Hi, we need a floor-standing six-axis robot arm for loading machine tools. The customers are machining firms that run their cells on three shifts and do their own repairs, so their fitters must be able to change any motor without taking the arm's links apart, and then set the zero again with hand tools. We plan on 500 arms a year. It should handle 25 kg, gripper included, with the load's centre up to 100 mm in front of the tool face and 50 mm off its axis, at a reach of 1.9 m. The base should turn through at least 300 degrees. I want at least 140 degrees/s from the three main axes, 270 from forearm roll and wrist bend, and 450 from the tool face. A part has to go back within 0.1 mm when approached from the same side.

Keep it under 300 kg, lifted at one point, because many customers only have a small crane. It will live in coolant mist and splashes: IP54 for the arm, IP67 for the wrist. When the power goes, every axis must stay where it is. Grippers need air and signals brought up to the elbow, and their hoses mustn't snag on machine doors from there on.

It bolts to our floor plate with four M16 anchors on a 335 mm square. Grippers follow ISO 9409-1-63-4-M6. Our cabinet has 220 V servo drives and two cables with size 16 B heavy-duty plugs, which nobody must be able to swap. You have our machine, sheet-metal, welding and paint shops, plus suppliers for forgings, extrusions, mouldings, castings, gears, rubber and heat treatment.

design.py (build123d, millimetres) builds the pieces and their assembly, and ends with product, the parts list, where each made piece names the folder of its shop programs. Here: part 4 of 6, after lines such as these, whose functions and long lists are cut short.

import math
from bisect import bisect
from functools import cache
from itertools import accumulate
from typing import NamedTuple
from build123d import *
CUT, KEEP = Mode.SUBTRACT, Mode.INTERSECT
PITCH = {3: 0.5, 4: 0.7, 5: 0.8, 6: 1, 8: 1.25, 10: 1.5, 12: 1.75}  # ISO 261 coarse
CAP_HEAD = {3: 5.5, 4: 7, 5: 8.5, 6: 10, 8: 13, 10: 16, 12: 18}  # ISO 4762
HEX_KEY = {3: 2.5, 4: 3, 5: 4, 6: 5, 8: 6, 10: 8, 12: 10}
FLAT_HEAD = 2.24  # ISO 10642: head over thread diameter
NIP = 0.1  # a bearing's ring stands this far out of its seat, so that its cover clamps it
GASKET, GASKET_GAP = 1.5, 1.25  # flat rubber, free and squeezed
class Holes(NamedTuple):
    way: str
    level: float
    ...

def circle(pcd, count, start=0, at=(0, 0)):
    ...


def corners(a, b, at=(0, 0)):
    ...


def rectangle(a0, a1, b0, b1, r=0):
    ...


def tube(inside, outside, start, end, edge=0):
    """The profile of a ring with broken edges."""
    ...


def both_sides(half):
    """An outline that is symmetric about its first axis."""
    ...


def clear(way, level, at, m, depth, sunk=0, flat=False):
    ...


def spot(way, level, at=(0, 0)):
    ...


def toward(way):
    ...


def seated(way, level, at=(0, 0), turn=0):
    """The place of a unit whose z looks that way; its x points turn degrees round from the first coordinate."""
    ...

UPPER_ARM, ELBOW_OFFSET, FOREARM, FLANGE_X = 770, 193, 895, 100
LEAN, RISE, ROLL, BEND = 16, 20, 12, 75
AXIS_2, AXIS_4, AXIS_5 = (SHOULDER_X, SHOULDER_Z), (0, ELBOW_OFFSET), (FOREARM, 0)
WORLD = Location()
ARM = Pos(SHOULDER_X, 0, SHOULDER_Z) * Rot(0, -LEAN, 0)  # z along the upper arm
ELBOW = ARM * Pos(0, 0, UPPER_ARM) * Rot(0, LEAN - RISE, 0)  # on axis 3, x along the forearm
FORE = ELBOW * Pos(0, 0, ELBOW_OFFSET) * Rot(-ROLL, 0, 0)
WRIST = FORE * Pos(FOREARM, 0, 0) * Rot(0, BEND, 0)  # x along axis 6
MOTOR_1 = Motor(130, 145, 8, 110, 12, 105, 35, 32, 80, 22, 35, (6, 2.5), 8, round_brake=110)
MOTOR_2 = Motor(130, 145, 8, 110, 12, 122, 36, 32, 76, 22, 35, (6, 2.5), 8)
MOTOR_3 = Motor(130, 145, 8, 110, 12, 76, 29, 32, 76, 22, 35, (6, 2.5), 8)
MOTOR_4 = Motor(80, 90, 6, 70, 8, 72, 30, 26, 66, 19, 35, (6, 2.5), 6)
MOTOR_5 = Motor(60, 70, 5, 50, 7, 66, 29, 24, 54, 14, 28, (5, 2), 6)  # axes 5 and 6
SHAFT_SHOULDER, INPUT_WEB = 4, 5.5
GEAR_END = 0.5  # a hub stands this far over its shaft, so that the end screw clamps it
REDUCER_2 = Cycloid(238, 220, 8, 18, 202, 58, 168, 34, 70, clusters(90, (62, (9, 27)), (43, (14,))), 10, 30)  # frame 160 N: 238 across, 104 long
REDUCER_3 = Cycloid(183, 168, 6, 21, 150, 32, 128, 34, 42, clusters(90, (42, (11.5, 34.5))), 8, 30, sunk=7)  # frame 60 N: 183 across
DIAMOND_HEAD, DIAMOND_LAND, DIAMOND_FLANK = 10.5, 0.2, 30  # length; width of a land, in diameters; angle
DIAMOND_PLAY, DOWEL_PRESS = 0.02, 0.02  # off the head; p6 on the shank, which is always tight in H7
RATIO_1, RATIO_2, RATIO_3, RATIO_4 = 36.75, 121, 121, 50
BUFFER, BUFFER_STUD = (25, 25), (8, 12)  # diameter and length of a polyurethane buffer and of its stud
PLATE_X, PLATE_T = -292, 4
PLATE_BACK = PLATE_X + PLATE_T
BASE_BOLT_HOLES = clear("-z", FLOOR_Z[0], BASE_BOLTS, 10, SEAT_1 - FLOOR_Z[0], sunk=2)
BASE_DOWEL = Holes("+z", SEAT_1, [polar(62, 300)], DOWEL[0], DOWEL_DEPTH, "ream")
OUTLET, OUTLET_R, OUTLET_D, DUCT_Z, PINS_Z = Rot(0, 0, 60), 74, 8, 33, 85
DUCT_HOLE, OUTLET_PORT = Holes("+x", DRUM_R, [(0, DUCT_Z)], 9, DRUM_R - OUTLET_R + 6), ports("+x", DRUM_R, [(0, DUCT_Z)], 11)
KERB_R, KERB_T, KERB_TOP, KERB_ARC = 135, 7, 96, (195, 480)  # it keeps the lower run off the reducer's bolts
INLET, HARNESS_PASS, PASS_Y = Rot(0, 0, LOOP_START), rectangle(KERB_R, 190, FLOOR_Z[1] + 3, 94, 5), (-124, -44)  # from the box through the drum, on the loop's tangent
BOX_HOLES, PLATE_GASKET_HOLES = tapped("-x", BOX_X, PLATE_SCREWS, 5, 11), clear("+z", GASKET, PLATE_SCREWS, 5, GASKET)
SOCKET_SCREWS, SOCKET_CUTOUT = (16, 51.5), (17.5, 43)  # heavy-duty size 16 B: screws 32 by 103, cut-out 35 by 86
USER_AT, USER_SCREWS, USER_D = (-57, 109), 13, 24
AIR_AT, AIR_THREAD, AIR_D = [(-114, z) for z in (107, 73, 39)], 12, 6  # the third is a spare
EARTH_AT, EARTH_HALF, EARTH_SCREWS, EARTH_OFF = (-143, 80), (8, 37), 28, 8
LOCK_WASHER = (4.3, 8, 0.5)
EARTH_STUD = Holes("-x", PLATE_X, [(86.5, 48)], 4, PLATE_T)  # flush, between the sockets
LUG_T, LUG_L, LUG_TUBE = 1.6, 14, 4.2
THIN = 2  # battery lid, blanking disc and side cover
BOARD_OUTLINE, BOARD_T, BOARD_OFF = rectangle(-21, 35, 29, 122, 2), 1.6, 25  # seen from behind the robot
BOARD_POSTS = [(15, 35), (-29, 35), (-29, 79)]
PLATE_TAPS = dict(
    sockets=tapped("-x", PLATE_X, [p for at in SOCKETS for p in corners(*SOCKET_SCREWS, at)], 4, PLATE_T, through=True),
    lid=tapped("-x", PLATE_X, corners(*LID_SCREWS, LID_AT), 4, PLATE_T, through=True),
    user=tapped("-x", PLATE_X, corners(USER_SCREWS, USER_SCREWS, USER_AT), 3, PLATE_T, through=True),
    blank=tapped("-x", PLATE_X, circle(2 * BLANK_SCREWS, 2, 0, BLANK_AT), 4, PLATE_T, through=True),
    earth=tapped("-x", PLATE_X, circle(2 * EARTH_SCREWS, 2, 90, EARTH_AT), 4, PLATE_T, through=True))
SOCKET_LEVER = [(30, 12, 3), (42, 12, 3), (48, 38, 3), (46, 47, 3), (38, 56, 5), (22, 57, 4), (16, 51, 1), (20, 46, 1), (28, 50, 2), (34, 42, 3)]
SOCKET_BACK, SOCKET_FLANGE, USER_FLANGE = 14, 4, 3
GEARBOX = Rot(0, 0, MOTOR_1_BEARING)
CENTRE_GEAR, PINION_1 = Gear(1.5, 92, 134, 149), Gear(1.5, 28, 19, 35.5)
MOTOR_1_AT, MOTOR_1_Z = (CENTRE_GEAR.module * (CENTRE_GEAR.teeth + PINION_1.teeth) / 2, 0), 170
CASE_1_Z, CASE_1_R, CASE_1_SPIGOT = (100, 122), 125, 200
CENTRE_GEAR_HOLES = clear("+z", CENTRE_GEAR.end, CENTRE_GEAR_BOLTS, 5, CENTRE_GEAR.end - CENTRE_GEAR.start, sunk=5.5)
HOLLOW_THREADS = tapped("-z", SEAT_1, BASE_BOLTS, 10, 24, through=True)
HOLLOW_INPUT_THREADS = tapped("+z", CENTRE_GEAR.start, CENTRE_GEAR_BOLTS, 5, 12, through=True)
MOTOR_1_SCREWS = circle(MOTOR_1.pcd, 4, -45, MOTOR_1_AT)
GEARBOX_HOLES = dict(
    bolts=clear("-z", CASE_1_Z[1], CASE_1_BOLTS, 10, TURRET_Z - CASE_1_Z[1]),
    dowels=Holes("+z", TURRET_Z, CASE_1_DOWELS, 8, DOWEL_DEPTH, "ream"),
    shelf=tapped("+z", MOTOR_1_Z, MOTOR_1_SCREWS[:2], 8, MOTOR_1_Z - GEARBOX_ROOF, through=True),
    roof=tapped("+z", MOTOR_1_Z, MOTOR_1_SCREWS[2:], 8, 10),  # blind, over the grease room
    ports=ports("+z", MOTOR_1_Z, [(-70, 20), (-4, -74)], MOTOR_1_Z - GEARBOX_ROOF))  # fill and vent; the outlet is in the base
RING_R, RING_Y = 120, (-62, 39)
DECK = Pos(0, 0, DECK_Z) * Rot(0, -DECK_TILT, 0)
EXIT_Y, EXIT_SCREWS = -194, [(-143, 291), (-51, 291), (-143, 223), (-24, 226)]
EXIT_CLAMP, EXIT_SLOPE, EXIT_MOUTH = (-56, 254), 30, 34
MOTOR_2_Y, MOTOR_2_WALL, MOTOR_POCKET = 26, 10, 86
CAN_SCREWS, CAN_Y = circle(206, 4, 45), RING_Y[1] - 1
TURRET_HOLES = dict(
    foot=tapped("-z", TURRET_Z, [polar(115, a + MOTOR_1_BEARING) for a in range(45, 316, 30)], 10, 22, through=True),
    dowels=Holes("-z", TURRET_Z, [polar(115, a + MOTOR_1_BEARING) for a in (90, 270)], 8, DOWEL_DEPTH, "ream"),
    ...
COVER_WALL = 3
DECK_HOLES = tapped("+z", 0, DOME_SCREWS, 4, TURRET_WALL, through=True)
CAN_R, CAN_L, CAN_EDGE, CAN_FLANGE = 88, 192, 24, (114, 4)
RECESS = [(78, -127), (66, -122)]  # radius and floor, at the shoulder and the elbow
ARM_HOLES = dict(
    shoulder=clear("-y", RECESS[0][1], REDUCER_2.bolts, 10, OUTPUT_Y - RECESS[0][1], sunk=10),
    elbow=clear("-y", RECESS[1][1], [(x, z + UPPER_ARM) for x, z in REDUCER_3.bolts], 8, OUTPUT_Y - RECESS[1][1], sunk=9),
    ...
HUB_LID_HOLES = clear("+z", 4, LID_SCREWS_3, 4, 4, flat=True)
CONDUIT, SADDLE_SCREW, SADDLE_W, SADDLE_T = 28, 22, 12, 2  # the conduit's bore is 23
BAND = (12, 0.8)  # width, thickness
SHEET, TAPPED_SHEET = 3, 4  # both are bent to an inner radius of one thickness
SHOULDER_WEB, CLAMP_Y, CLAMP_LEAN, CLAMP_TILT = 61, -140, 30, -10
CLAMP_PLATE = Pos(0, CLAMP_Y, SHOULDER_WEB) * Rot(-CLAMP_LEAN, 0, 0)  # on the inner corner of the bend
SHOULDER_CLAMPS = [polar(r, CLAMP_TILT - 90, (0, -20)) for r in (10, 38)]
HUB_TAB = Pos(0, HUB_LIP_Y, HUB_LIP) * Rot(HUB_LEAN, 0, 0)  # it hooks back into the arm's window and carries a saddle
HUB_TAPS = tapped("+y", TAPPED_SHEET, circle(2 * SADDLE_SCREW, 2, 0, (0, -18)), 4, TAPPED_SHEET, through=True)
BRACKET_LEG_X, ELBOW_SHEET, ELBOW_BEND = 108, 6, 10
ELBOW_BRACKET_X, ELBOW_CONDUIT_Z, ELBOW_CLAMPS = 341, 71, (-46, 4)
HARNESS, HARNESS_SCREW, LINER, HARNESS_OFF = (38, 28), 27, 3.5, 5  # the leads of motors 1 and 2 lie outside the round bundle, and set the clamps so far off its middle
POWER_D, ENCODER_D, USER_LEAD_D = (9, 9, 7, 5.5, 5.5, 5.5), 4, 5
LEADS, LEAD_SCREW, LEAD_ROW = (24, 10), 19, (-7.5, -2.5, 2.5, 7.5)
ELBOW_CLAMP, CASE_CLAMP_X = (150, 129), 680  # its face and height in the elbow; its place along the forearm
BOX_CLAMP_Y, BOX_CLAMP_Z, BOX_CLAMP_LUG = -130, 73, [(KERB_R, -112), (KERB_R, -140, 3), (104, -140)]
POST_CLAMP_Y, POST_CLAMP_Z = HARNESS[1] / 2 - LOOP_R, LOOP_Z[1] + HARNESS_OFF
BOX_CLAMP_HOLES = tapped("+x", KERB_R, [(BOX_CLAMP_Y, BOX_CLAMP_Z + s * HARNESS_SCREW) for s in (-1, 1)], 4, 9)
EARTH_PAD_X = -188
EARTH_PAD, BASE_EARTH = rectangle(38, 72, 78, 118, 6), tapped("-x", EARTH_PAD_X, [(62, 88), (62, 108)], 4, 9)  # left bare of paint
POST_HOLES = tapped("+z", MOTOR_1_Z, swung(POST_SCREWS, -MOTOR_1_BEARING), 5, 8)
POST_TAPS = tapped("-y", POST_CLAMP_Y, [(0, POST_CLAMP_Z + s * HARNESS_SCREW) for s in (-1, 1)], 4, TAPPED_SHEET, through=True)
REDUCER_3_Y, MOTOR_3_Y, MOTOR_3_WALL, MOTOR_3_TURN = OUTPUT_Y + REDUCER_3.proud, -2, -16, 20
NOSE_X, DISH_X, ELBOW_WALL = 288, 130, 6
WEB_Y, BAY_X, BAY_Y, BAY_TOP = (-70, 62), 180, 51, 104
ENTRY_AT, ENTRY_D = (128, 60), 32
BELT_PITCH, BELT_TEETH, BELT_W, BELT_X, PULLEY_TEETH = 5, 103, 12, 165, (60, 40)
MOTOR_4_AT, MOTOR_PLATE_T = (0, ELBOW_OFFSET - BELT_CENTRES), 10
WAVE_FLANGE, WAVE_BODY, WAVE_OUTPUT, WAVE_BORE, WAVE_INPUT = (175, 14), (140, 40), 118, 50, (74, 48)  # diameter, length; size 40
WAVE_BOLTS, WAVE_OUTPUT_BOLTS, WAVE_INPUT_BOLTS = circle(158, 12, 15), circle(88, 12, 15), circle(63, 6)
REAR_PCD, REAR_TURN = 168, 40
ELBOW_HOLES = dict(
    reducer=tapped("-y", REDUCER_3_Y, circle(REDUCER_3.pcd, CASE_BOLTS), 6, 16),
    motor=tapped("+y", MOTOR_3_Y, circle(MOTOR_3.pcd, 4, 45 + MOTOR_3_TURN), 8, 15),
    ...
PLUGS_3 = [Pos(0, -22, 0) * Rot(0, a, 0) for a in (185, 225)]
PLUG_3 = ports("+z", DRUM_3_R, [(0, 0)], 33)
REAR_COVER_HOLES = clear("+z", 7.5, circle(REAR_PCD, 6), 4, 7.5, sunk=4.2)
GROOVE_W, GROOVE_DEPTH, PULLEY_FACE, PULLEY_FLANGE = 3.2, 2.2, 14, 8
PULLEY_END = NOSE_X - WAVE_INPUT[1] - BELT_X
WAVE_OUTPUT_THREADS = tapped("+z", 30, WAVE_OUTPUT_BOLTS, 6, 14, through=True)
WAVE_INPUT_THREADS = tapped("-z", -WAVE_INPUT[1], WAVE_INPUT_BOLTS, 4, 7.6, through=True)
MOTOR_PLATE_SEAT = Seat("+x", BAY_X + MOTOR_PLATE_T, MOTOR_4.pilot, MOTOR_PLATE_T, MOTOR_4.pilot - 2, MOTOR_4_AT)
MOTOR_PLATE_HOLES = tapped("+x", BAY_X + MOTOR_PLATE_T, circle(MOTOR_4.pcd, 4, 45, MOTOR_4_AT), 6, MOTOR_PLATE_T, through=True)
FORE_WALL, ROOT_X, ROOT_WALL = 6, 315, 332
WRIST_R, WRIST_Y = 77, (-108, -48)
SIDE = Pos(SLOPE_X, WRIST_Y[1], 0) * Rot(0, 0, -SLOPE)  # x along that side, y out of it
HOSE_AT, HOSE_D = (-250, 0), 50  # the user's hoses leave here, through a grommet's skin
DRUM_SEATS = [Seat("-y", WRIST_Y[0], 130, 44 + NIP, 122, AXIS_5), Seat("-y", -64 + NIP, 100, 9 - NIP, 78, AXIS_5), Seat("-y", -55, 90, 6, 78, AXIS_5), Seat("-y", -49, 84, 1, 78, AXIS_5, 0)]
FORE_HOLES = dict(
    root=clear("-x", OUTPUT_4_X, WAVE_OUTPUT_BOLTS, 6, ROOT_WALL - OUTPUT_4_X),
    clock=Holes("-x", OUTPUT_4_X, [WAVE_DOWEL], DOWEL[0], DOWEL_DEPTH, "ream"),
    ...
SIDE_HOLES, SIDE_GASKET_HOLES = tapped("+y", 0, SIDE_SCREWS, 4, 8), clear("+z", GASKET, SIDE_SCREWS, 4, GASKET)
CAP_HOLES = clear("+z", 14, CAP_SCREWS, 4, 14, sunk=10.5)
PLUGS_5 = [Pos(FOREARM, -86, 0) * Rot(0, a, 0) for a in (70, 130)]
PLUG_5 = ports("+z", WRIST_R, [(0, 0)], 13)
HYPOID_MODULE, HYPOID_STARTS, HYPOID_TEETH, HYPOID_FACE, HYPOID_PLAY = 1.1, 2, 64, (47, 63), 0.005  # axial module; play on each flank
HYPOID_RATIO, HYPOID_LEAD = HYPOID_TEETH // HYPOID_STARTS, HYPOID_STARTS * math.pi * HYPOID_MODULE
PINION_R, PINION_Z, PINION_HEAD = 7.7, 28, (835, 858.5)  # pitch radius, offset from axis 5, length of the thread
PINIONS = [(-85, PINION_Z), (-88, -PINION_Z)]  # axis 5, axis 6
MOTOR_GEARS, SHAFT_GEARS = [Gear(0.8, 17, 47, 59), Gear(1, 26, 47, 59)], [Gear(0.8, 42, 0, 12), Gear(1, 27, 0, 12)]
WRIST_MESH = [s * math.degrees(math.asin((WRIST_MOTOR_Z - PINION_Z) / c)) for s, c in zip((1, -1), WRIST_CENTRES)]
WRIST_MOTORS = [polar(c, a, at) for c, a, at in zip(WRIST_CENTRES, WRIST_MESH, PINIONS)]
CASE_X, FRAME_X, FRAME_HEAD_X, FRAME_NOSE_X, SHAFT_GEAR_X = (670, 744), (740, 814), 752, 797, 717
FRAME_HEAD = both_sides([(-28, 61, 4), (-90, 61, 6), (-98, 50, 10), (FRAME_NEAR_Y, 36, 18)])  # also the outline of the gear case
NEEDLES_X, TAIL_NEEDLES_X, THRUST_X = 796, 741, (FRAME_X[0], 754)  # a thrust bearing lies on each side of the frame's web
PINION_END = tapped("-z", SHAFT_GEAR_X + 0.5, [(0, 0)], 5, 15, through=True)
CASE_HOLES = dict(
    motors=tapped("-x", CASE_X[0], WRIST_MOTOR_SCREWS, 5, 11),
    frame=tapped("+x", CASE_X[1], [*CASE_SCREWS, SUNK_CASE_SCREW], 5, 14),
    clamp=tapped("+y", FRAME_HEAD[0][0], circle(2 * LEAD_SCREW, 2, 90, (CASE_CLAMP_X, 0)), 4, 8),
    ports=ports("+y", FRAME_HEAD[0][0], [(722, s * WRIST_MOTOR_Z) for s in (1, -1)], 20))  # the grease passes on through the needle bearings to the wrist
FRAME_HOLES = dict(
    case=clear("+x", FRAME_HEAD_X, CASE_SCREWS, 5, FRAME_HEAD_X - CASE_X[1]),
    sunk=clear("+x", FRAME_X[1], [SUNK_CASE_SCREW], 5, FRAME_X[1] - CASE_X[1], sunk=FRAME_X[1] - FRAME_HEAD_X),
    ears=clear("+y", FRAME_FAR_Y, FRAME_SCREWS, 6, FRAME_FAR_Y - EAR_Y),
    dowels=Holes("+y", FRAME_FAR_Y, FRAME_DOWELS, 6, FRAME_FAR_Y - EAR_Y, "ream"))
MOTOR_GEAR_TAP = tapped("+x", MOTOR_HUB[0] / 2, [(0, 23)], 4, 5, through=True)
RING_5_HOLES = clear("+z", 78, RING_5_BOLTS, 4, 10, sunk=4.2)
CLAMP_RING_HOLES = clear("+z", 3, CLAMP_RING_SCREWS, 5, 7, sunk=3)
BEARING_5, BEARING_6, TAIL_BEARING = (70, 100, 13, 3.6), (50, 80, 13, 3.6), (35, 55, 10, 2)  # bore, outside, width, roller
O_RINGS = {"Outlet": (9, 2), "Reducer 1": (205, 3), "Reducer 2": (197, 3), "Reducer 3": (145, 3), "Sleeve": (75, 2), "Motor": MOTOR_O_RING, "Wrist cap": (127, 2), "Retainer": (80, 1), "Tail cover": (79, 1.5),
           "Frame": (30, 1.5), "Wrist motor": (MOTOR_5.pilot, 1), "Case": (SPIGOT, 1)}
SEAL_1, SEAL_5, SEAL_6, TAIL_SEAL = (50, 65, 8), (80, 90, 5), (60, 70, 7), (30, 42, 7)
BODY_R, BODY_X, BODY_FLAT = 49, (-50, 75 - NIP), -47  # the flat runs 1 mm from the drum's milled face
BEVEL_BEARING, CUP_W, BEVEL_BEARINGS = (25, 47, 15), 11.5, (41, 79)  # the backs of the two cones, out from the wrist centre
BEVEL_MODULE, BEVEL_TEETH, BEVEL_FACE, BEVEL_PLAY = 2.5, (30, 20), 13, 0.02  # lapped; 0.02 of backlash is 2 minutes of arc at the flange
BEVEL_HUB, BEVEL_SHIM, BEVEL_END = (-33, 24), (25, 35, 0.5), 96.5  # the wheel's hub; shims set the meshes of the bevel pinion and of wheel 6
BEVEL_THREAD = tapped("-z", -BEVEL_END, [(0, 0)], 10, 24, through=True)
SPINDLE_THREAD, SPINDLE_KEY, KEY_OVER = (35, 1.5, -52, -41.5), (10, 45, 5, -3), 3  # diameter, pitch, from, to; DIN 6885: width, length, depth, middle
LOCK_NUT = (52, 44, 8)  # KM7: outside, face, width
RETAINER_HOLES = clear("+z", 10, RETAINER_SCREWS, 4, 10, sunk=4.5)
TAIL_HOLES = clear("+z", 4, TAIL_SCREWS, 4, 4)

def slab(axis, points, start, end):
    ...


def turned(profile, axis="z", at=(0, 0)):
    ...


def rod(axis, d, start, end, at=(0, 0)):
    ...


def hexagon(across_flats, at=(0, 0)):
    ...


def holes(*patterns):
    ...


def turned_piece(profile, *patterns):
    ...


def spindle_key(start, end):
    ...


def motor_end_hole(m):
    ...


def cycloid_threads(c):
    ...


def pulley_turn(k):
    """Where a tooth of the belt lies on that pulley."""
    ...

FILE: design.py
def make_lip_seal(shaft, outside, width):
    r, h = shaft / 2, (outside - shaft) / 2
    return turned_piece([(r + a * h, b * width) for a, b in ((0.93, 0), (1, 0.1), (1, 0.9), (0.93, 1), (0.72, 1), (0.72, 0.3), (0.36, 0.3), (0.36, 0.95), (0.23, 0.95), (0, 0.72), (0.2, 0.28), (0.22, 0))])


def make_o_ring(bore, cord):
    with BuildPart() as ring:
        Torus((bore + cord) / 2, cord / 2)
    return ring.part


def make_ring(inside, outside, length):
    return turned_piece(tube(inside, outside, 0, length))


def make_dowel(d, length, *pull):
    return turned_piece([(0, 0), (0.4 * d, 0), (d / 2, 0.1 * d), (d / 2, length - 0.1 * d), (0.4 * d, length), (0, length)], *pull)


def make_diamond_pin(d, length, head, hole, *pull):
    """A dowel whose lower end, the head, is relieved to two lands on x, which fit that hole."""
    land = DIAMOND_LAND * d / 2
    with BuildSketch() as diamond:
        Polygon(*both_sides([(d / 2, land), (0, land + d / 2 * math.tan(math.radians(DIAMOND_FLANK))), (-d / 2, land)]), align=None)
        Circle((hole - DIAMOND_PLAY) / 2, mode=KEEP)
    with BuildPart() as pin:
        add(make_dowel(d + DOWEL_PRESS, length, *pull))
        with BuildSketch():
            Circle(d)
            add(diamond.sketch, mode=CUT)
        extrude(amount=head, mode=CUT)
    return pin.part


def make_spindle_key():
    with BuildPart() as key:
        add(spindle_key(SPINDLE_THREAD[0] / 2 - SPINDLE_KEY[2], SPINDLE_THREAD[0] / 2 + KEY_OVER))
    return key.part


def make_lock_nut():
    (outside, face, width), r = LOCK_NUT, SPINDLE_THREAD[0] / 2
    with BuildPart() as nut:
        add(turned([(r, 0), (face / 2, 0), (outside / 2, 2.3), (outside / 2, width), (r, width)]))
        with PolarLocations(outside / 2, 4):
            Box(4, 5, 30, mode=CUT)
    return nut.part


def make_buffer():
    (d, length), (stud, deep) = BUFFER, BUFFER_STUD
    return turned_piece([(0, -deep), (stud / 2 - 0.6, -deep), (stud / 2, 0.6 - deep), (stud / 2, 0), (d / 2, 0), (d / 2, length, 2), (0, length)])


def make_grease_plug():
    with BuildPart() as plug:  # its 1:16 taper isn't drawn
        add(turned([(0, -8), (4.4, -8), (5, -7.4), (5, -0.6), (4.4, 0), (0, 0)]))
        add(slab("z", hexagon(5), -4, 0), mode=CUT)
    return plug.part


def make_grommet(hole, wall, *ways):
    r = hole / 2
    return turned_piece([(r + 3, 2.5, 1.5), (r + 3, 0), (r, 0), (r, -wall), (r + 2, -wall), (r, -wall - 3), (r - 2.5, -wall - 3), (r - 2.5, 0.5), (0, 0.5), (0, 2.5)], *ways)


def make_saddle(inside, screw):
    w, high, t, tip = inside[0] / 2, inside[1], SADDLE_T, screw + 7
    half = [(w, high, high / 2), (w, 0, t + 1), (tip, 0), (tip, t), (w + t, t, 1), (w + t, high + t, high / 2 + t)]
    with BuildPart() as saddle:
        add(slab("y", half + [(-p[0], *p[1:]) for p in half[::-1]], -SADDLE_W / 2, SADDLE_W / 2))
        add(holes(clear("+z", t, circle(2 * screw, 2), 4, t)), mode=CUT)
    return saddle.part


def make_harness_liner():
    w, high = HARNESS[0] / 2, HARNESS[1]
    with BuildPart() as liner:
        add(slab("y", [(-w, 0), (w, 0), (w, high, high / 2), (-w, high, high / 2)], -SADDLE_W / 2, SADDLE_W / 2))
        add(slab("y", rectangle(LINER - w, w - LINER, LINER, high - LINER, high / 2 - LINER), -SADDLE_W, SADDLE_W), mode=CUT)
    return liner.part


def make_lead_liner():
    w, high = LEADS[0] / 2, LEADS[1]
    with BuildPart() as liner:
        add(slab("y", [(-w, 0), (w, 0), (w, high, high / 2), (-w, high, high / 2)], -SADDLE_W / 2, SADDLE_W / 2))
        add([rod("y", d - 0.5, -SADDLE_W, SADDLE_W, (x, high / 2)) for x, d in zip(LEAD_ROW, (ENCODER_D, POWER_D[5], ENCODER_D, POWER_D[4]))], mode=CUT)
    return liner.part


def make_band():
    """A band round the conduit and the plate that it lies on."""
    (width, t), r = BAND, CONDUIT / 2
    loop = lambda off: [(-r - off, -TAPPED_SHEET - off, off), (r + off, -TAPPED_SHEET - off, off), (r + off, CONDUIT + off, r + off), (-r - off, CONDUIT + off, r + off)]
    with BuildPart() as band:
        add(slab("y", loop(t), -width / 2, width / 2))
        add(slab("y", loop(0), -width, width), mode=CUT)
    return band.part


def make_band_lock():
    side, half = -CONDUIT / 2 - BAND[1], BAND[0] / 2 + 1
    with BuildPart() as lock:  # the worm's housing and its head
        add(slab("z", rectangle(side - 10, side, -half, half, 2), 4, 22))
        add(slab("z", hexagon(7, (side - 5, 0)), 22, 29))
    return lock.part


def make_heavy_socket(contacts, male):
    columns, rows, pitch, d = contacts
    with BuildPart() as socket:  # the sockets' gaskets are drawn as part of their flanges
        add(slab("z", rectangle(-21.5, 21.5, -56.5, 56.5, 5), 0, SOCKET_FLANGE))
        add([slab("z", rectangle(-21.5, 21.5, -46, 46, 5), SOCKET_FLANGE, 27), slab("z", rectangle(-17, 17, -40, 40, 2), -SOCKET_BACK, 0)])
        add(slab("z", rectangle(-18, 18, -42.5, 42.5, 3), 14, 27), mode=CUT)
        add(slab("z", rectangle(-13.5, 13.5, -32, 32, 2), 14, 33))
        if male:
            add(slab("z", rectangle(-12, 12, -30.5, 30.5, 1), 22, 33), mode=CUT)
        with Locations((0, 0, 26 if male else 29)):
            with GridLocations(pitch, pitch, columns, rows):
                Cylinder(d / 2, 10, mode=Mode.ADD if male else CUT)
        for s in (-1, 1):  # the two locking levers
            add([slab("x", [(s * y, z, r) for y, z, r in SOCKET_LEVER], x, x + 2.5) for x in (-23.5, 21)])
            add([rod("x", 6, -22, 22, (s * 43, 41)), slab("x", rectangle(*sorted((s * 42, s * 59)), 36, 46, 4), -11, 11)])
        add(holes(clear("+z", SOCKET_FLANGE, corners(*SOCKET_SCREWS), 4, SOCKET_FLANGE)), mode=CUT)
    return socket.part


def make_user_socket():
    with BuildPart() as socket:
        add(slab("z", [(*p, 4) for p in corners(17, 17)], 0, USER_FLANGE))
        add([rod("z", USER_D - 0.6, -12, 0), turned([(0, 3), (13, 3), (13, 17), (12, 18), (10.5, 18), (10.5, 10), (0, 10)])])
        add(holes(clear("+z", USER_FLANGE, corners(USER_SCREWS, USER_SCREWS), 3, USER_FLANGE), Holes("+z", 10, circle(13, 8), 1.6, 5)), mode=CUT)
    return socket.part


def make_air_fitting():
    with BuildPart() as fitting:
        add([slab("z", hexagon(17), 0, 8), turned([(0, -9), (6, -9), (6, 8), (7, 8), (7, 18), (5.5, 18), (5.5, 19), (7.5, 19), (7.5, 21), (0, 21)])])
        add([rod("z", 4, -9, 21), rod("z", AIR_D, 6, 21), rod("z", AIR_D, -9, 4)], mode=CUT)
    return fitting.part


def make_nut(across_flats, d, height):
    with BuildPart() as nut:
        add(slab("z", hexagon(across_flats), 0, height))
        add(turned([(0, 0), (across_flats / 2, 0), (0.58 * across_flats, 0.045 * across_flats), (0.58 * across_flats, height - 0.045 * across_flats), (across_flats / 2, height), (0, height)]), mode=KEEP)
        add(rod("z", d, 0, height), mode=CUT)
    return nut.part


def make_earth_stud():
    return turned_piece([(0, 0), (2, 0), (2, 9.5), (1.5, 10), (0, 10)])


def make_earth_lug():
    with BuildPart() as lug:
        add(slab("z", [(-4, -4, 4), (4, -4), (8, -1.5), (8, 1.5), (4, 4), (-4, 4, 4)], 0, LUG_T))
        add(rod("x", LUG_TUBE, LUG_L - 7, LUG_L, (0, LUG_TUBE / 2)))
        add([rod("z", 4.3, 0, LUG_T), rod("x", 2.6, LUG_L - 6, LUG_L, (0, LUG_TUBE / 2))], mode=CUT)
    return lug.part


def make_standoff():
    with BuildPart() as post:
        add(slab("z", hexagon(5.5), 0, BOARD_OFF))
        add(rod("z", 3, 0, BOARD_OFF), mode=CUT)
    return post.part


@cache
def make_screw(standard, m, length):
    r, tip = m / 2, min(0.12 * m, 0.6)
    head, key, top = {
        "ISO4762": ([(r, 0), (CAP_HEAD[m] / 2, 0), (CAP_HEAD[m] / 2, 0.9 * m), (0.45 * CAP_HEAD[m], m)], HEX_KEY[m], m),
        "ISO7380": ([(r, 0), (0.95 * m, 0), (0.95 * m, 0.08 * m), (0.86 * m, 0.22 * m), (0.45 * m, 0.55 * m)], 0.62 * m, 0.55 * m),
        "ISO10642": ([(r, r - FLAT_HEAD * r), (FLAT_HEAD * r, 0)], 0.62 * m, 0),
        "ISO4026": ([(r, -tip), (r - tip, 0)], r, 0)}[standard]
    with BuildPart() as screw:
        add(turned([(0, -length), (r - tip, -length), (r, tip - length), *head, (0, top)]))
        add(slab("z", hexagon(key), top - 0.45 * m, top), mode=CUT)
    return screw.part


# ======== Where the units sit ========
CAP, BUTTON, FLAT, SET = "ISO4762", "ISO7380", "ISO10642", "ISO4026"
BLUE, BLACK, BRIGHT, DARK, GROUND = "#2a7de6 paint", "#1c1c1e paint", "zinc steel", "blackened steel", "ground steel"
MOTORS = [MOTOR_1, MOTOR_2, MOTOR_3, MOTOR_4, MOTOR_5, MOTOR_5]
MOTOR_SEATS = [(GEARBOX, "-z", MOTOR_1_Z, MOTOR_1_AT), (WORLD, "-y", MOTOR_2_Y, AXIS_2), (ELBOW, "-y", MOTOR_3_Y, (0, 0)), (ELBOW, "-x", MOTOR_PLATE_SEAT.level, MOTOR_4_AT),
               *((FORE, "+x", CASE_X[0], at) for at in WRIST_MOTORS)]
PLUG_TURNS = [180, -90, MOTOR_3_TURN, 0, 0, 0]
SHAFT_TURNS = [HYPOID_RATIO * BEND % 360, -HYPOID_RATIO * BEND % 360]
ROTOR_TURNS = [180 + 180 / PINION_1.teeth, 0, 0, pulley_turn(1) - 90,  # teeth stand in gaps
               *(mesh + 180 + (180 - (turn - mesh) * b.teeth) / a.teeth for mesh, turn, a, b in zip(WRIST_MESH, SHAFT_TURNS, MOTOR_GEARS, SHAFT_GEARS))]
STATOR = [frame * seated(*seat, turn) for (frame, *seat), turn in zip(MOTOR_SEATS, PLUG_TURNS)]
ROTOR = [frame * seated(*seat, turn) for (frame, *seat), turn in zip(MOTOR_SEATS, ROTOR_TURNS)]
CASE_2, CASE_3 = seated("-y", RING_Y[0], AXIS_2), ELBOW * seated("-y", REDUCER_3_Y)
CARRIER_2, CARRIER_3 = ARM * seated("-y", RING_Y[0]), ARM * seated("-y", REDUCER_3_Y, (0, UPPER_ARM))
CAN = seated("+y", CAN_Y + GASKET_GAP, AXIS_2)
HUB = ARM * seated("-y", RECESS[1][1], (0, UPPER_ARM))
NOSE, REAR = ELBOW * seated("+x", NOSE_X, AXIS_4), ELBOW * seated("-x", DISH_X, AXIS_4, REAR_TURN)
ENTRY = ELBOW * seated("+y", WEB_Y[1], ENTRY_AT)
PULLEY = ELBOW * seated("+x", BELT_X, AXIS_4, pulley_turn(0) - 90)
SHAFT = [FORE * seated("+x", 0, at, turn) for at, turn in zip(PINIONS, SHAFT_TURNS)]
THRUST_SEATS = [shaft * seated(way, x) for shaft in SHAFT for way, x in zip(("-z", "+z"), THRUST_X)]
DRUM = FORE * seated("-y", 0, AXIS_5)  # z out through the wrist cap
WHEELS, SPINDLE_AXIS = WRIST * seated("-y", 0), WRIST * seated("+x", 0)
CAP_SEAT, RING_SEAT = DRUM * Pos(0, 0, -WRIST_Y[0]), DRUM * Pos(0, 0, BEARING_5[2] - DRUM_SEATS[2].level)
FRONT, TAIL = WRIST * seated("+x", BODY_X[1] + NIP), WRIST * seated("-x", BODY_X[0])
BOARD = seated("-x", PLATE_BACK + BOARD_OFF + BOARD_T, turn=180)
EXIT_SADDLE, HUB_SADDLE = seated("+y", EXIT_Y, EXIT_CLAMP, 90 + EXIT_SLOPE), ARM * HUB_TAB * seated("+y", TAPPED_SHEET, (0, HUB_TAPS.at[0][1]), 180)
CLAMPS = [ELBOW * seated("+x", ELBOW_BRACKET_X, (y, ELBOW_CONDUIT_Z), 90) for y in ELBOW_CLAMPS]
BANDS = [ARM * CLAMP_PLATE * seated("-y", 0, at, CLAMP_TILT) for at in SHOULDER_CLAMPS]
LEAD_CLAMPS = [ELBOW * seated("-x", ELBOW_CLAMP[0], (0, ELBOW_CLAMP[1])), FORE * seated("+y", FRAME_HEAD[0][0], (CASE_CLAMP_X, 0), 90)]
HARNESS_CLAMPS = [INLET * seated("+x", KERB_R, (BOX_CLAMP_Y, BOX_CLAMP_Z), 90), seated("-y", POST_CLAMP_Y, (0, POST_CLAMP_Z), 90)]
CONES = [WHEELS * seated(way, z) for way, z in zip(("+z", "-z"), BEVEL_BEARINGS)]
COVER = FORE * SIDE * seated("+y", GASKET_GAP)
STUD = seated("+x", PLATE_X, EARTH_STUD.at[0], 90)
LUG = STUD * Pos(0, 0, PLATE_T + LOCK_WASHER[2])
EARTH_POINTS = [*(seated("-x", EARTH_PAD_X, at, turn) for at, turn in zip(BASE_EARTH.at, (0, 180))), ARM * seated("+y", ARM_HOLES["earth"].level, ARM_HOLES["earth"].at[0], -90)]
EARTH_LUGS = [place * Pos(0, 0, LOCK_WASHER[2]) for place in EARTH_POINTS]
WASHER_1, WASHER_4, WASHER_6, END_WASHER, PLAIN_WASHER = (9, 28, 3), (6.6, 22, 2), (10.5, 28, 4), (6.4, 17, 3), (6.4, 12, 1.6)


def heads(frame, h, rise=0):
    """Where the screws of a hole pattern bear: in the counterbore, or rise over the face."""
    return [frame * seated(h.way, h.level, p) * Pos(0, 0, rise - (h.sunk[1] if h.sunk else 0)) for p in h.at]


def shaft_end(k, rise=0):
    return ROTOR[k] * Pos(0, 0, MOTORS[k].stickout + GEAR_END + rise)


def gear_end(k, rise=0):
    return SHAFT[k] * seated("-z", SHAFT_GEAR_X - rise)


def saddle_heads(saddles):
    return [saddle * Pos(*p, SADDLE_T) for saddle in saddles for p in circle(2 * SADDLE_SCREW, 2)]


PLUGS = [*heads(GEARBOX, GEARBOX_HOLES["ports"]), *heads(WORLD, TURRET_HOLES["ports"]), *(p for frame, ways, hole in ((ELBOW, PLUGS_3, PLUG_3), (FORE, PLUGS_5, PLUG_5)) for way in ways for p in heads(frame * way, hole)),
         *heads(FORE, CASE_HOLES["ports"]), *heads(OUTLET, OUTLET_PORT)]
TURRET_PINS, FRAME_PINS = heads(GEARBOX, GEARBOX_HOLES["dowels"], -10), heads(FORE, FORE_HOLES["dowels"], -10)  # the round one, the diamond
DOWELS, HEAD_OUT = [TURRET_PINS[0], *heads(WORLD, BASE_DOWEL, -10)], Rot(180, 0, 0)
DIAMOND_PINS = [TURRET_PINS[1], *(p * HEAD_OUT for p in heads(ARM, ARM_HOLES["dowels"], 10)), *(p * Rot(0, 0, 90) * HEAD_OUT for p in heads(FORE, FORE_HOLES["clock"], 10))]


class Screws(NamedTuple):
    standard: str
    m: int
    length: int
    body: str
    places: list
    finish: str = DARK


SCREWS = {
    "Base bolt": Screws(CAP, 10, 35, "base", heads(WORLD, BASE_BOLT_HOLES)),
    "Plate screw": Screws(BUTTON, 5, 12, "base", heads(WORLD, BOX_HOLES, PLATE_T + GASKET_GAP), BRIGHT),
    "Socket screw": Screws(CAP, 4, 8, "base", heads(WORLD, PLATE_TAPS["sockets"], SOCKET_FLANGE)),
    "Lid screw": Screws(BUTTON, 4, 8, "base", [p for key in ("lid", "blank") for p in heads(WORLD, PLATE_TAPS[key], GASKET_GAP + THIN)], BRIGHT),
    "Base user screw": Screws(CAP, 3, 6, "base", heads(WORLD, PLATE_TAPS["user"], USER_FLANGE), BRIGHT),
    "Earth bar screw": Screws(BUTTON, 4, 16, "base", heads(WORLD, PLATE_TAPS["earth"], EARTH_OFF + SHEET + LOCK_WASHER[2]), BRIGHT),
    "Standoff screw": Screws(BUTTON, 3, 8, "base", [seated("-x", PLATE_X, p) for p in BOARD_POSTS], BRIGHT),
    "Board screw": Screws(BUTTON, 3, 8, "base", [seated("+x", PLATE_BACK + BOARD_OFF + BOARD_T, p) for p in BOARD_POSTS], BRIGHT),
    "Box clamp screw": Screws(BUTTON, 4, 8, "base", heads(INLET, BOX_CLAMP_HOLES, SADDLE_T), BRIGHT),
    "Base earth screw": Screws(BUTTON, 4, 8, "base", [place * Pos(0, 0, LUG_T) for place in EARTH_LUGS[:2]], BRIGHT),
    "Post clamp screw": Screws(BUTTON, 4, 6, "turret", heads(WORLD, POST_TAPS, SADDLE_T), BRIGHT),
    "Post screw": Screws(CAP, 5, 10, "turret", heads(GEARBOX, POST_HOLES, TAPPED_SHEET)),

    "Centre gear screw": Screws(CAP, 5, 20, "input 1", heads(GEARBOX, CENTRE_GEAR_HOLES)),
    "Pinion screw": Screws(BUTTON, 8, 20, "rotor 1", [shaft_end(0, WASHER_1[2])]),
    "Motor 1 screw": Screws(CAP, 8, 20, "turret", heads(GEARBOX, GEARBOX_HOLES["shelf"]._replace(at=MOTOR_1_SCREWS), MOTOR_1.flange)),
    "Turret bolt": Screws(CAP, 10, 110, "turret", heads(GEARBOX, GEARBOX_HOLES["bolts"], CASE_1_Z[1] - CASE_1_Z[0])),
    "Dome screw": Screws(CAP, 4, 10, "turret", heads(DECK, DECK_HOLES, COVER_WALL + GASKET_GAP), BRIGHT),
    "Exit plate screw": Screws(BUTTON, 5, 12, "turret", heads(WORLD, TURRET_HOLES["exit"], TAPPED_SHEET + GASKET_GAP), BRIGHT),
    "Exit saddle screw": Screws(BUTTON, 4, 6, "turret", saddle_heads([EXIT_SADDLE]), BRIGHT),
    "Reducer 2 screw": Screws(CAP, 8, 35, "turret", heads(WORLD, TURRET_HOLES["reducer"], REDUCER_2.flange_t), BLUE),
    "Motor 2 screw": Screws(CAP, 8, 20, "turret", heads(WORLD, TURRET_HOLES["motor"], MOTOR_2.flange)),
    "Input gear 2 screw": Screws(CAP, 8, 20, "rotor 2", [shaft_end(1, INPUT_WEB)]),
    "Can screw": Screws(CAP, 5, 12, "turret", heads(WORLD, TURRET_HOLES["can"], CAN_FLANGE[1] + GASKET_GAP)),
    "Shoulder bolt": Screws(CAP, 10, 40, "upper arm", heads(ARM, ARM_HOLES["shoulder"]), BLUE),
    "Elbow bolt": Screws(CAP, 8, 30, "upper arm", heads(ARM, ARM_HOLES["elbow"])),
    "Hub lid screw": Screws(FLAT, 4, 12, "upper arm", heads(HUB, HUB_LID_HOLES), BLUE),
    "Arm bracket screw": Screws(CAP, 6, 12, "upper arm", heads(ARM, ARM_HOLES["brackets"], TAPPED_SHEET), BRIGHT),
    "Hub saddle screw": Screws(BUTTON, 4, 6, "upper arm", saddle_heads([HUB_SADDLE]), BRIGHT),
    "Arm earth screw": Screws(BUTTON, 4, 8, "upper arm", [EARTH_LUGS[2] * Pos(0, 0, LUG_T)], BRIGHT),
    "Reducer 3 screw": Screws(CAP, 6, 25, "elbow", heads(ELBOW, ELBOW_HOLES["reducer"], REDUCER_3.flange_t - REDUCER_3.sunk), BLUE),
    "Motor 3 screw": Screws(CAP, 8, 25, "elbow", heads(ELBOW, ELBOW_HOLES["motor"], MOTOR_3.flange)),
    "Input gear 3 screw": Screws(CAP, 8, 20, "rotor 3", [shaft_end(2, INPUT_WEB)]),
    "Reducer 4 screw": Screws(CAP, 6, 30, "elbow", heads(ELBOW, ELBOW_HOLES["nose"], WAVE_FLANGE[1]), BLUE),
    "Wave pulley screw": Screws(CAP, 4, 14, "input 4", heads(PULLEY, WAVE_INPUT_THREADS._replace(level=PULLEY_END), PULLEY_FLANGE)),
    "Motor 4 screw": Screws(CAP, 6, 16, "elbow", heads(ELBOW, MOTOR_PLATE_HOLES, MOTOR_4.flange)),
    "Motor pulley screw": Screws(CAP, 6, 16, "rotor 4", [shaft_end(3, WASHER_4[2])]),
    "Motor plate screw": Screws(CAP, 6, 25, "elbow", heads(ELBOW, ELBOW_HOLES["plate"], MOTOR_PLATE_T + PLAIN_WASHER[2])),
    "Rear cover screw": Screws(CAP, 4, 12, "elbow", heads(REAR, REAR_COVER_HOLES), BLUE),
    "Elbow user screw": Screws(CAP, 3, 8, "elbow", heads(ELBOW, ELBOW_HOLES["user_screws"], USER_FLANGE), BRIGHT),
    "Elbow bracket screw": Screws(CAP, 6, 16, "elbow", heads(ELBOW, ELBOW_HOLES["bracket"], ELBOW_SHEET)),
    "Elbow saddle screw": Screws(BUTTON, 4, 8, "elbow", saddle_heads(CLAMPS)),
    "Elbow clamp screw": Screws(BUTTON, 4, 10, "elbow", heads(ELBOW, ELBOW_HOLES["clamp"], SADDLE_T), BRIGHT),
    "Forearm bolt": Screws(CAP, 6, 25, "forearm", [FORE * seated("+x", ROOT_WALL, p) for p in WAVE_OUTPUT_BOLTS]),
    "Frame screw": Screws(CAP, 6, 25, "forearm", heads(FORE, FRAME_HOLES["ears"])),
    "Gear case screw": Screws(CAP, 5, 20, "forearm", heads(FORE, FRAME_HOLES["case"]) + heads(FORE, FRAME_HOLES["sunk"])),
    "Case clamp screw": Screws(BUTTON, 4, 8, "forearm", heads(FORE, CASE_HOLES["clamp"], SADDLE_T), BRIGHT),
    "Wrist motor screw": Screws(CAP, 5, 16, "forearm", heads(FORE, CASE_HOLES["motors"], MOTOR_5.flange)),
    "Motor gear 5 screw": Screws(SET, 4, 5, "rotor 5", heads(ROTOR[4], MOTOR_GEAR_TAP, 0.5)),
    "Motor gear 6 screw": Screws(SET, 4, 5, "rotor 6", heads(ROTOR[5], MOTOR_GEAR_TAP, 0.5)),
    "Shaft gear 5 screw": Screws(CAP, 5, 16, "pinion 5", [gear_end(0, END_WASHER[2])]),
    "Shaft gear 6 screw": Screws(CAP, 5, 16, "pinion 6", [gear_end(1, END_WASHER[2])]),
    "Clamp ring screw": Screws(BUTTON, 5, 12, "forearm", heads(RING_SEAT, CLAMP_RING_HOLES)),
    "Wrist cap screw": Screws(CAP, 4, 12, "forearm", heads(CAP_SEAT, CAP_HOLES)),
    "Side cover screw": Screws(BUTTON, 4, 10, "forearm", heads(FORE * SIDE, SIDE_HOLES, GASKET_GAP + THIN), BRIGHT),
    "Wheel 5 screw": Screws(CAP, 4, 16, "wrist", heads(WHEELS, RING_5_HOLES)),
    "Wheel 6 screw": Screws(CAP, 10, 25, "bevel shaft", [WHEELS * Pos(0, 0, BEVEL_END + GEAR_END + WASHER_6[2])]),
    "Retainer screw": Screws(CAP, 4, 14, "wrist", heads(FRONT, RETAINER_HOLES)),
    "Tail cover screw": Screws(CAP, 4, 10, "wrist", heads(TAIL, TAIL_HOLES))}


def screws(name):
    group = SCREWS[name]
    return [place * make_screw(group.standard, group.m, group.length) for place in group.places]


# ======== The list of pieces ========
IRON, CAST_ALU, ALU, PLATE, GEAR_STEEL, ALLOY = "ductile iron", "aluminium A356", "aluminium 6061-T6", "mild steel S235", "case-hardening steel 16MnCr5", "alloy steel 42CrMo4"
STRONG_PLATE, COVER_PLASTIC, RUBBER = "structural steel S355", "PC-ABS", "rubber NBR"
MADE = {
    "Base": (IRON, BLUE), "Turret": (IRON, BLUE), "Gear housing": (IRON, BLUE), "Upper arm": (IRON, BLUE),
    "Elbow": (CAST_ALU, BLUE), "Forearm": (CAST_ALU, BLUE), "Wrist body": (CAST_ALU, BLUE),
    "Dome": (COVER_PLASTIC, "#1c1c1e plastic"), "Motor can": (COVER_PLASTIC, "#1c1c1e plastic"),
    "Hub lid": (ALU, BLUE), "Rear cover": (ALU, BLUE), "Wrist cap": (ALU, BLUE), "Tail cover": (ALU, BLUE), "Bearing retainer": (ALU, BLUE),
    "Gear frame": (ALU, "plain aluminium"), "Wave pulley": (ALU, "plain aluminium"), "Motor plate": (ALU, "plain aluminium"),
    "Sleeve collar": (ALU, "plain aluminium"), "Forearm cable sleeve": (ALU, "plain aluminium"), "Guide bush": ("acetal (POM)", "#6f6862 plastic"),
    "Centre gear": (GEAR_STEEL, GROUND), "Motor 1 pinion": (GEAR_STEEL, GROUND), "Motor gear": (GEAR_STEEL, GROUND), "Shaft gear": (GEAR_STEEL, GROUND),
    "Tool flange": (ALLOY, DARK), "Base cable sleeve": ("steel C45", GROUND), "Clamp ring": ("steel C45", DARK),
    "Inner spacer": ("steel C45", GROUND), "Outer spacer": ("steel C45", GROUND), "Spindle spacer": ("steel C45", GROUND),
    "Connector plate": (PLATE, BRIGHT), "Battery lid": (PLATE, BLACK), "Blanking disc": (PLATE, "#5d5d5f paint"), "Earth bar": (PLATE, BRIGHT),
    "Exit plate": (PLATE, BLACK), "Shoulder bracket": (STRONG_PLATE, BLACK), "Hub bracket": (PLATE, BLACK), "Elbow bracket": (STRONG_PLATE, BLACK),
    "Harness post": (PLATE, BRIGHT), "Side cover": ("aluminium 5052-H32", BLUE), "Battery board": ("FR4", "green plastic"),
    "Pinion spacer": ("steel C45", GROUND), "Connector gasket": (RUBBER, "black rubber"), "Side gasket": (RUBBER, "black rubber"), "Gear case": (ALU, "plain aluminium"),
    "Lid gasket": (RUBBER, "black rubber"), "Disc gasket": (RUBBER, "black rubber"),
    "Dome gasket": (RUBBER, "black rubber"), "Can gasket": (RUBBER, "black rubber"), "Exit gasket": (RUBBER, "black rubber"), "Rear gasket": (RUBBER, "black rubber"), "Turret seal": (RUBBER, "black rubber"),
    "Motor gear 5": (GEAR_STEEL, GROUND), "Shaft gear 5": (GEAR_STEEL, GROUND), "Seal sleeve": ("bearing steel 100Cr6", GROUND), "Frame shim": (PLATE, GROUND)}


def thread(d, pitch, start, end, male=False):
    return {"male": male, "d": d, "pitch": pitch, "from": list(start), "to": list(end)}


def threads(h):
    return [thread(h.d, h.pitch, spot(h.way, h.level, p), spot(h.way, h.level, p) - toward(h.way) * h.depth) for p in h.at]


def bought(name, grams, finish=GROUND, material="steel", cut=None):
    return {"bought": name, "grams": grams, "finish": finish, "material": material, **({"threads": cut} if cut else {})}


def motor_unit(name, m, rating, grams):
    sold = f"AC servo motor {m.frame} frame, 220 V {rating}, IP67, with shaft seal, thermal protector, 24 V spring brake and 17 bit multi-turn encoder"
    return {f"{name} stator": bought(sold, 0.58 * grams, BLACK), f"{name} rotor": bought(sold, 0.22 * grams, cut=threads(motor_end_hole(m))),
            f"{name} brake": bought(sold, 0.17 * grams, BLACK), f"{name} encoder": bought(sold, 0.03 * grams, BLACK, "aluminium")}


def cycloid_unit(name, c, rating, grams):
    sold = f"two-stage cycloidal reducer {rating}, with main bearings, output seal and input gear"
    return {f"{name} case": bought(sold, 0.33 * grams, BLUE), f"{name} carrier": bought(sold, 0.67 * grams - 100, cut=threads(cycloid_threads(c))), f"{name} input gear": bought(sold, 100)}


def bearing_unit(name, sold, outer, inner):
    return {f"{name} outer ring": bought(sold, outer, material="bearing steel"), f"{name} inner ring": bought(sold, inner, material="bearing steel")}


def lip_seal(size, grams):
    return bought("rotary shaft seal {} x {} x {}, nbr".format(*size), grams, "black rubber", "rubber")


def washer(standard, size, grams):
    return bought("large washer {} {} x {} x {}".format(standard, *size), grams, BRIGHT)


HOLLOW_UNIT = f"hollow cycloidal reducer size 120 C, {RATIO_1}:1, 1176 N m, with main bearings for a tilting moment of 3920 N m, output seal and grease passage"
WAVE_UNIT = f"hollow strain wave reducer size 40, {RATIO_4}:1, 400 N m, sealed, with crossed roller bearing"
HYPOID_SET = f"lapped hypoid gear set {HYPOID_STARTS}:{HYPOID_TEETH}, axial module {HYPOID_MODULE}, offset {PINION_Z}, left hand, case-hardened"
BAND_UNIT = "worm-drive hose clamp of endless band {} x {}, cut to length, with its hook-on lock".format(*BAND)
THRUST_UNIT = "cylindrical roller thrust bearing 81102, 15 x 28 x 9, 14.4 kN"
BOUGHT = {
    **motor_unit("Motor 1", MOTOR_1, "2.5 kW 8 N m, to 5000 rpm", 10000), **motor_unit("Motor 2", MOTOR_2, "3 kW 14.3 N m, to 4000 rpm", 13000), **motor_unit("Motor 3", MOTOR_3, "1.5 kW 4.8 N m, to 5000 rpm", 8000),
    **motor_unit("Motor 4", MOTOR_4, "750 W 2.39 N m, to 6000 rpm", 3300), **motor_unit("Wrist motor", MOTOR_5, "400 W 1.27 N m, to 6000 rpm", 1700),
    "Reducer 1 case": bought(HOLLOW_UNIT, 7200), "Reducer 1 carrier": bought(HOLLOW_UNIT, 11600, cut=threads(HOLLOW_THREADS)), "Reducer 1 input": bought(HOLLOW_UNIT, 700, cut=threads(HOLLOW_INPUT_THREADS)),
    **cycloid_unit("Reducer 2", REDUCER_2, f"size 160 N, {RATIO_2}:1, 1600 N m", 22100), **cycloid_unit("Reducer 3", REDUCER_3, f"size 60 N, {RATIO_3}:1, 600 N m", 8900),
    "Reducer 4 housing": bought(WAVE_UNIT, 5150, BLUE), "Reducer 4 output": bought(WAVE_UNIT, 1800, cut=threads(WAVE_OUTPUT_THREADS)), "Reducer 4 wave generator": bought(WAVE_UNIT, 450, cut=threads(WAVE_INPUT_THREADS)),
    "Hypoid wheel 5": bought(f"{HYPOID_SET}, wheel of axis 5", 480), "Hypoid pinion 5": bought(f"{HYPOID_SET}, pinion shaft", 300, cut=threads(PINION_END)),
    "Hypoid wheel 6": bought(f"{HYPOID_SET}, wheel of axis 6", 640), "Hypoid pinion 6": bought(f"{HYPOID_SET}, pinion shaft", 300, cut=threads(PINION_END)),
    "Bevel wheel": bought(f"bevel gear module {BEVEL_MODULE}, {BEVEL_TEETH[0]} teeth, hardened and lapped", 520),
    "Bevel pinion": bought(f"bevel gear module {BEVEL_MODULE}, {BEVEL_TEETH[1]} teeth, hardened and lapped, with splined shank", 340, cut=threads(BEVEL_THREAD)),
    "Timing belt": bought(f"timing belt HTD {BELT_TEETH * BELT_PITCH}-5M-{BELT_W}", 25, "black rubber", "rubber"),
    "Motor pulley": bought(f"timing pulley HTD 5M, {PULLEY_TEETH[1]} teeth, flanged, bore {MOTOR_4.shaft} with keyway", 155, "plain aluminium", "aluminium"),
    **bearing_unit("Wrist bearing", "crossed roller bearing 70 x 100 x 13, split outer ring, 27.7 kN", 200, 150),
    **bearing_unit("Flange bearing", "crossed roller bearing 50 x 80 x 13, split outer ring, 20.9 kN", 157, 113),
    **bearing_unit("Bevel bearing", "tapered roller bearing 32005, 25 x 47 x 15, 27 kN", 40, 75),
    **bearing_unit("Tail bearing", "thin section bearing 61907, 35 x 55 x 10, 10.8 kN", 42, 38),
    **bearing_unit("Gear bearing", "ball bearing 606, 6 x 17 x 6, 2.26 kN", 3.5, 2.5),
    "Pinion needle bearing": bought("needle roller bearing NK 22/16, 22 x 30 x 16, 16.3 kN", 30, material="bearing steel"),
    "Pinion tail bearing": bought("drawn cup needle roller bearing HK 1512, 15 x 21 x 12, 7.9 kN", 11, material="bearing steel"),
    "Thrust bearing housing washer": bought(THRUST_UNIT, 8, material="bearing steel"), "Thrust bearing shaft washer": bought(THRUST_UNIT, 16, material="bearing steel"),
    "Sleeve seal": lip_seal(SEAL_1, 22), "Wrist seal": lip_seal(SEAL_5, 12), "Flange seal": lip_seal(SEAL_6, 14), "Tail seal": lip_seal(TAIL_SEAL, 10),
    **{f"{name} O-ring": {"bought": "ORING {}x{}".format(*size)} for name, size in O_RINGS.items()},
    "Pinion washer": washer("DIN440", WASHER_1, 13), "Motor pulley washer": washer("DIN440", WASHER_4, 5.4), "Wheel 6 washer": washer("DIN6340, hardened,", WASHER_6, 16), "Shaft gear washer": washer("DIN6340, hardened,", END_WASHER, 4.6),
    "Motor plate washer": {"bought": "ISO7089 M6"}, "Bevel shim": bought("shim ring {} x {} x {}, steel, DIN 988".format(*BEVEL_SHIM), 1.8),
    "Dowel": {"bought": "ISO2338 8x20"}, "Frame dowel": bought("pull dowel pin ISO 8735, 6 m6 x 24, hardened, with an M4 thread for the puller", 4.5),
    "Diamond pin": bought("diamond dowel pin, 8 p6 x 20, hardened and ground", 6.2), "Wheel dowel": bought("diamond dowel pin, 4 p6 x 12, hardened and ground", 1),
    "Frame diamond pin": bought("diamond dowel pin, 6 p6 x 24, hardened and ground, with an M4 thread for the puller", 3.9),
    "Pinion key": bought("parallel key DIN6885 A, 4 x 4 x 12", 1.4), "Spindle key": bought("parallel key DIN6885 A, 10 x 8 x 45", 27),
    "Lock nut": bought("bearing lock nut KM7, M35x1.5", 53, DARK, cut=[thread(*SPINDLE_THREAD[:2], (0, 0, 0), (0, 0, LOCK_NUT[2]))]),
    "Grease plug": bought("grease port plug DIN906 M10x1", 3.9, BLUE, cut=[thread(10, 1, (0, 0, 0), (0, 0, -8), True)]),
    "Stop buffer": bought("polyurethane stop buffer {} x {}, 95 Shore A, on a steel plate with an M{} x {} stud".format(*BUFFER, *BUFFER_STUD), 26, "black rubber", "TPU",
                          [thread(BUFFER_STUD[0], PITCH[BUFFER_STUD[0]], (0, 0, 0), (0, 0, -BUFFER_STUD[1]), True)]),
    "Grommet": bought(f"split rubber grommet for a {ENTRY_D} mm hole, 7 mm wall, its skin pierced for seven leads", 6, "black rubber", "rubber"),
    "Hose grommet": bought(f"rubber grommet for a {HOSE_D} mm hole, closed, {THIN} mm panel", 9, "black rubber", "rubber"),
    "Conduit clamp": bought(f"saddle clamp for {CONDUIT} mm conduit, two holes", 19, BRIGHT),
    "Band clamp": {**bought(BAND_UNIT, 9, "chrome", "stainless steel"), "flexible": True}, "Band lock": bought(BAND_UNIT, 13, "chrome", "stainless steel"),
    "Lead clamp": bought("saddle clamp for a {} x {} mm row of leads, two holes".format(*LEADS), 11, BRIGHT),
    "Lead liner": bought(f"EPDM clamp liner {SADDLE_W} wide, slit, pierced for four leads", 2.5, "black rubber", "rubber"),
    "Harness liner": bought(f"EPDM clamp liner {SADDLE_W} x {LINER}, slit", 9, "black rubber", "rubber"),
    "Harness clamp": bought("saddle clamp for a {} x {} mm harness, two holes".format(*HARNESS), 21, BRIGHT),
    "Heavy-duty socket": bought("heavy-duty connector size 16 B, bulkhead housing with flange gasket, two levers and 40-pole male insert, 500 V 16 A", 290, BLACK, "aluminium"),
    "Encoder socket": bought("heavy-duty connector size 16 B, bulkhead housing with flange gasket, two levers and 72-pole female insert, 250 V 10 A", 290, BLACK, "aluminium"),
    "User socket": bought("circular flange socket with flange gasket, 16 pins, 60 V 3 A", 35, "chrome", "zinc"),
    "Air fitting": bought("push-in bulkhead fitting M12x1 with sealing ring, 6 mm tube at both ends, 10 bar", 22, "chrome", "brass", [thread(AIR_THREAD, 1, (0, 0, 0), (0, 0, -9), True)]),
    "Air fitting nut": bought("hex lock nut M12x1, 15 across flats, 2.5 high", 1.9, "nickel", "brass", [thread(AIR_THREAD, 1, (0, 0, 0), (0, 0, 2.5))]),
    "Earth stud": {"bought": "STUD M4x10"}, "Earth nut": {"bought": "ISO4032 M4"}, "Earth lug": bought("bare ring terminal 2.5 mm2, M4", 1.2, "tin", "copper, tinned"),
    "Earth lock washer": bought("toothed lock washer DIN6798 A, M4", 0.14, BRIGHT, "spring steel"),
    "Earth bar spacer": bought(f"aluminium round spacer M4 x {EARTH_OFF}, plain, outside 8", 0.8, "plain aluminium", "aluminium"),
    "Standoff": bought("brass spacer post M3 x 25, tapped at both ends", 4.8, "brass", "brass", [thread(3, 0.5, (0, 0, z), (0, 0, abs(z - 8))) for z in (0, BOARD_OFF)])}


# ======== What moves as one ========

def copies(*names):
    """Every screw of a group, the first copy of a piece, or what is already named as a copy or a group."""
    every = lambda name: [f"{name}-{n + 1}" for n in range(len(SCREWS[name].places) if name in SCREWS else 1)]
    return [copy for name in names for copy in ([name] if name[0] == "@" or name.split("-")[-1].isdigit() else every(name))]


def some(name, *numbers):
    return [f"{name}-{n}" for n in numbers]


def motor(name, n=1, parts=("stator", "brake", "encoder")):
    return [f"{name} {part}-{n}" for part in parts]


def wrist_gear(name, n):
    return f"{name} gear{' 5' * (n == 1)}-1"


def wrist_rotor(n):
    return [f"Wrist motor rotor-{n}", wrist_gear("Motor", n), f"Gear bearing inner ring-{n}"]


def wrist_pinion(n):
    return [f"Hypoid pinion {n + 4}", wrist_gear("Shaft", n), *(f"{name}-{n}" for name in ("Pinion spacer", "Pinion key", "Shaft gear washer")), *some("Thrust bearing shaft washer", 2 * n - 1, 2 * n)]


BODIES = {
    "base": ["Base", "Reducer 1 carrier", "Base cable sleeve", "Sleeve O-ring"],
    "turret": ["Turret", "Gear housing", "Reducer 1 case", "Reducer 1 O-ring", "Sleeve seal", "Dowel-1", "Diamond pin-1", *some("Grease plug", *range(1, 7)), *motor("Motor 1"), *motor("Motor 2"),
               *some("Motor O-ring", 1, 2), "Harness post", "Harness clamp-2", "Harness liner-2", "Dome", "Dome gasket", "Can gasket", "Exit gasket", "Turret seal", "Exit plate", "Conduit clamp-3", "Reducer 2 case", "Reducer 2 O-ring", "Motor can"],
    "upper arm": ["Upper arm", "Reducer 2 carrier", "Reducer 3 carrier", *some("Stop buffer", 1, 2, 3), *some("Diamond pin", 2, 3), "Shoulder bracket", "Hub bracket", "Hub lid", *some("Band clamp", 1, 2), *some("Band lock", 1, 2),
                  "Conduit clamp-4", "Earth lug-4", "Earth lock washer-6"],
    "elbow": ["Elbow", "Reducer 3 case", "Reducer 3 O-ring", *motor("Motor 3"), *motor("Motor 4"), "Motor plate", *some("Motor plate washer", 1, 2, 3, 4), "Timing belt", "Reducer 4 housing", "Rear cover", "Rear gasket",
              "Guide bush", "Elbow bracket", "Grommet", "Motor O-ring-3", *some("Conduit clamp", 1, 2), *some("Grease plug", 7, 8), "User socket-2", *some("Air fitting", 4, 5), "Lead clamp-1", "Lead liner-1"],
    "forearm": ["Forearm", "Reducer 4 output", "Forearm cable sleeve", "Sleeve collar", "Side cover", "Gear frame", *motor("Wrist motor"), *motor("Wrist motor", 2), *some("Thrust bearing housing washer", 1, 2, 3, 4),
                "Clamp ring", "Wrist bearing outer ring", "Wrist seal", "Wrist cap", "Wrist cap O-ring", *some("Grease plug", *range(9, 13)), "Side gasket", "Hose grommet", "Gear case", "Diamond pin-4", "Lead clamp-2", "Lead liner-2",
                "Frame dowel", "Frame diamond pin", *(f"{name}-{n}" for name in ("Frame shim", "Frame O-ring", "Case O-ring", "Wrist motor O-ring", "Pinion needle bearing", "Pinion tail bearing", "Gear bearing outer ring") for n in (1, 2))],
    "wrist": ["Wrist body", "Wrist bearing inner ring", "Hypoid wheel 5", *some("Bevel bearing outer ring", 1, 2), "Outer spacer", "Flange bearing outer ring", "Bearing retainer", "Flange seal", "Tail cover", "Tail seal",
              "Retainer O-ring", "Tail cover O-ring", *some("Wheel dowel", 1, 2), "Seal sleeve", "Tail bearing outer ring"],
    "flange": ["Tool flange", "Spindle key", "Spindle spacer", "Bevel wheel", "Lock nut", "Flange bearing inner ring", "Tail bearing inner ring"],
    "input 1": ["Reducer 1 input", "Centre gear"], "rotor 1": ["Motor 1 rotor", "Motor 1 pinion", "Pinion washer"],
    "rotor 2": ["Motor 2 rotor", "Reducer 2 input gear"], "rotor 3": ["Motor 3 rotor", "Reducer 3 input gear"],
    "input 4": ["Reducer 4 wave generator", "Wave pulley"], "rotor 4": ["Motor 4 rotor", "Motor pulley", "Motor pulley washer"],
    "pinion 5": wrist_pinion(1), "rotor 5": wrist_rotor(1), "pinion 6": wrist_pinion(2), "rotor 6": wrist_rotor(2),
    "bevel shaft": ["Bevel pinion", "Hypoid wheel 6", *some("Bevel bearing inner ring", 1, 2), "Inner spacer", *some("Bevel shim", 1, 2), "Wheel 6 washer"]}


def point(frame, *at):
    return [round(v, 3) for v in (frame * Pos(*at)).position]
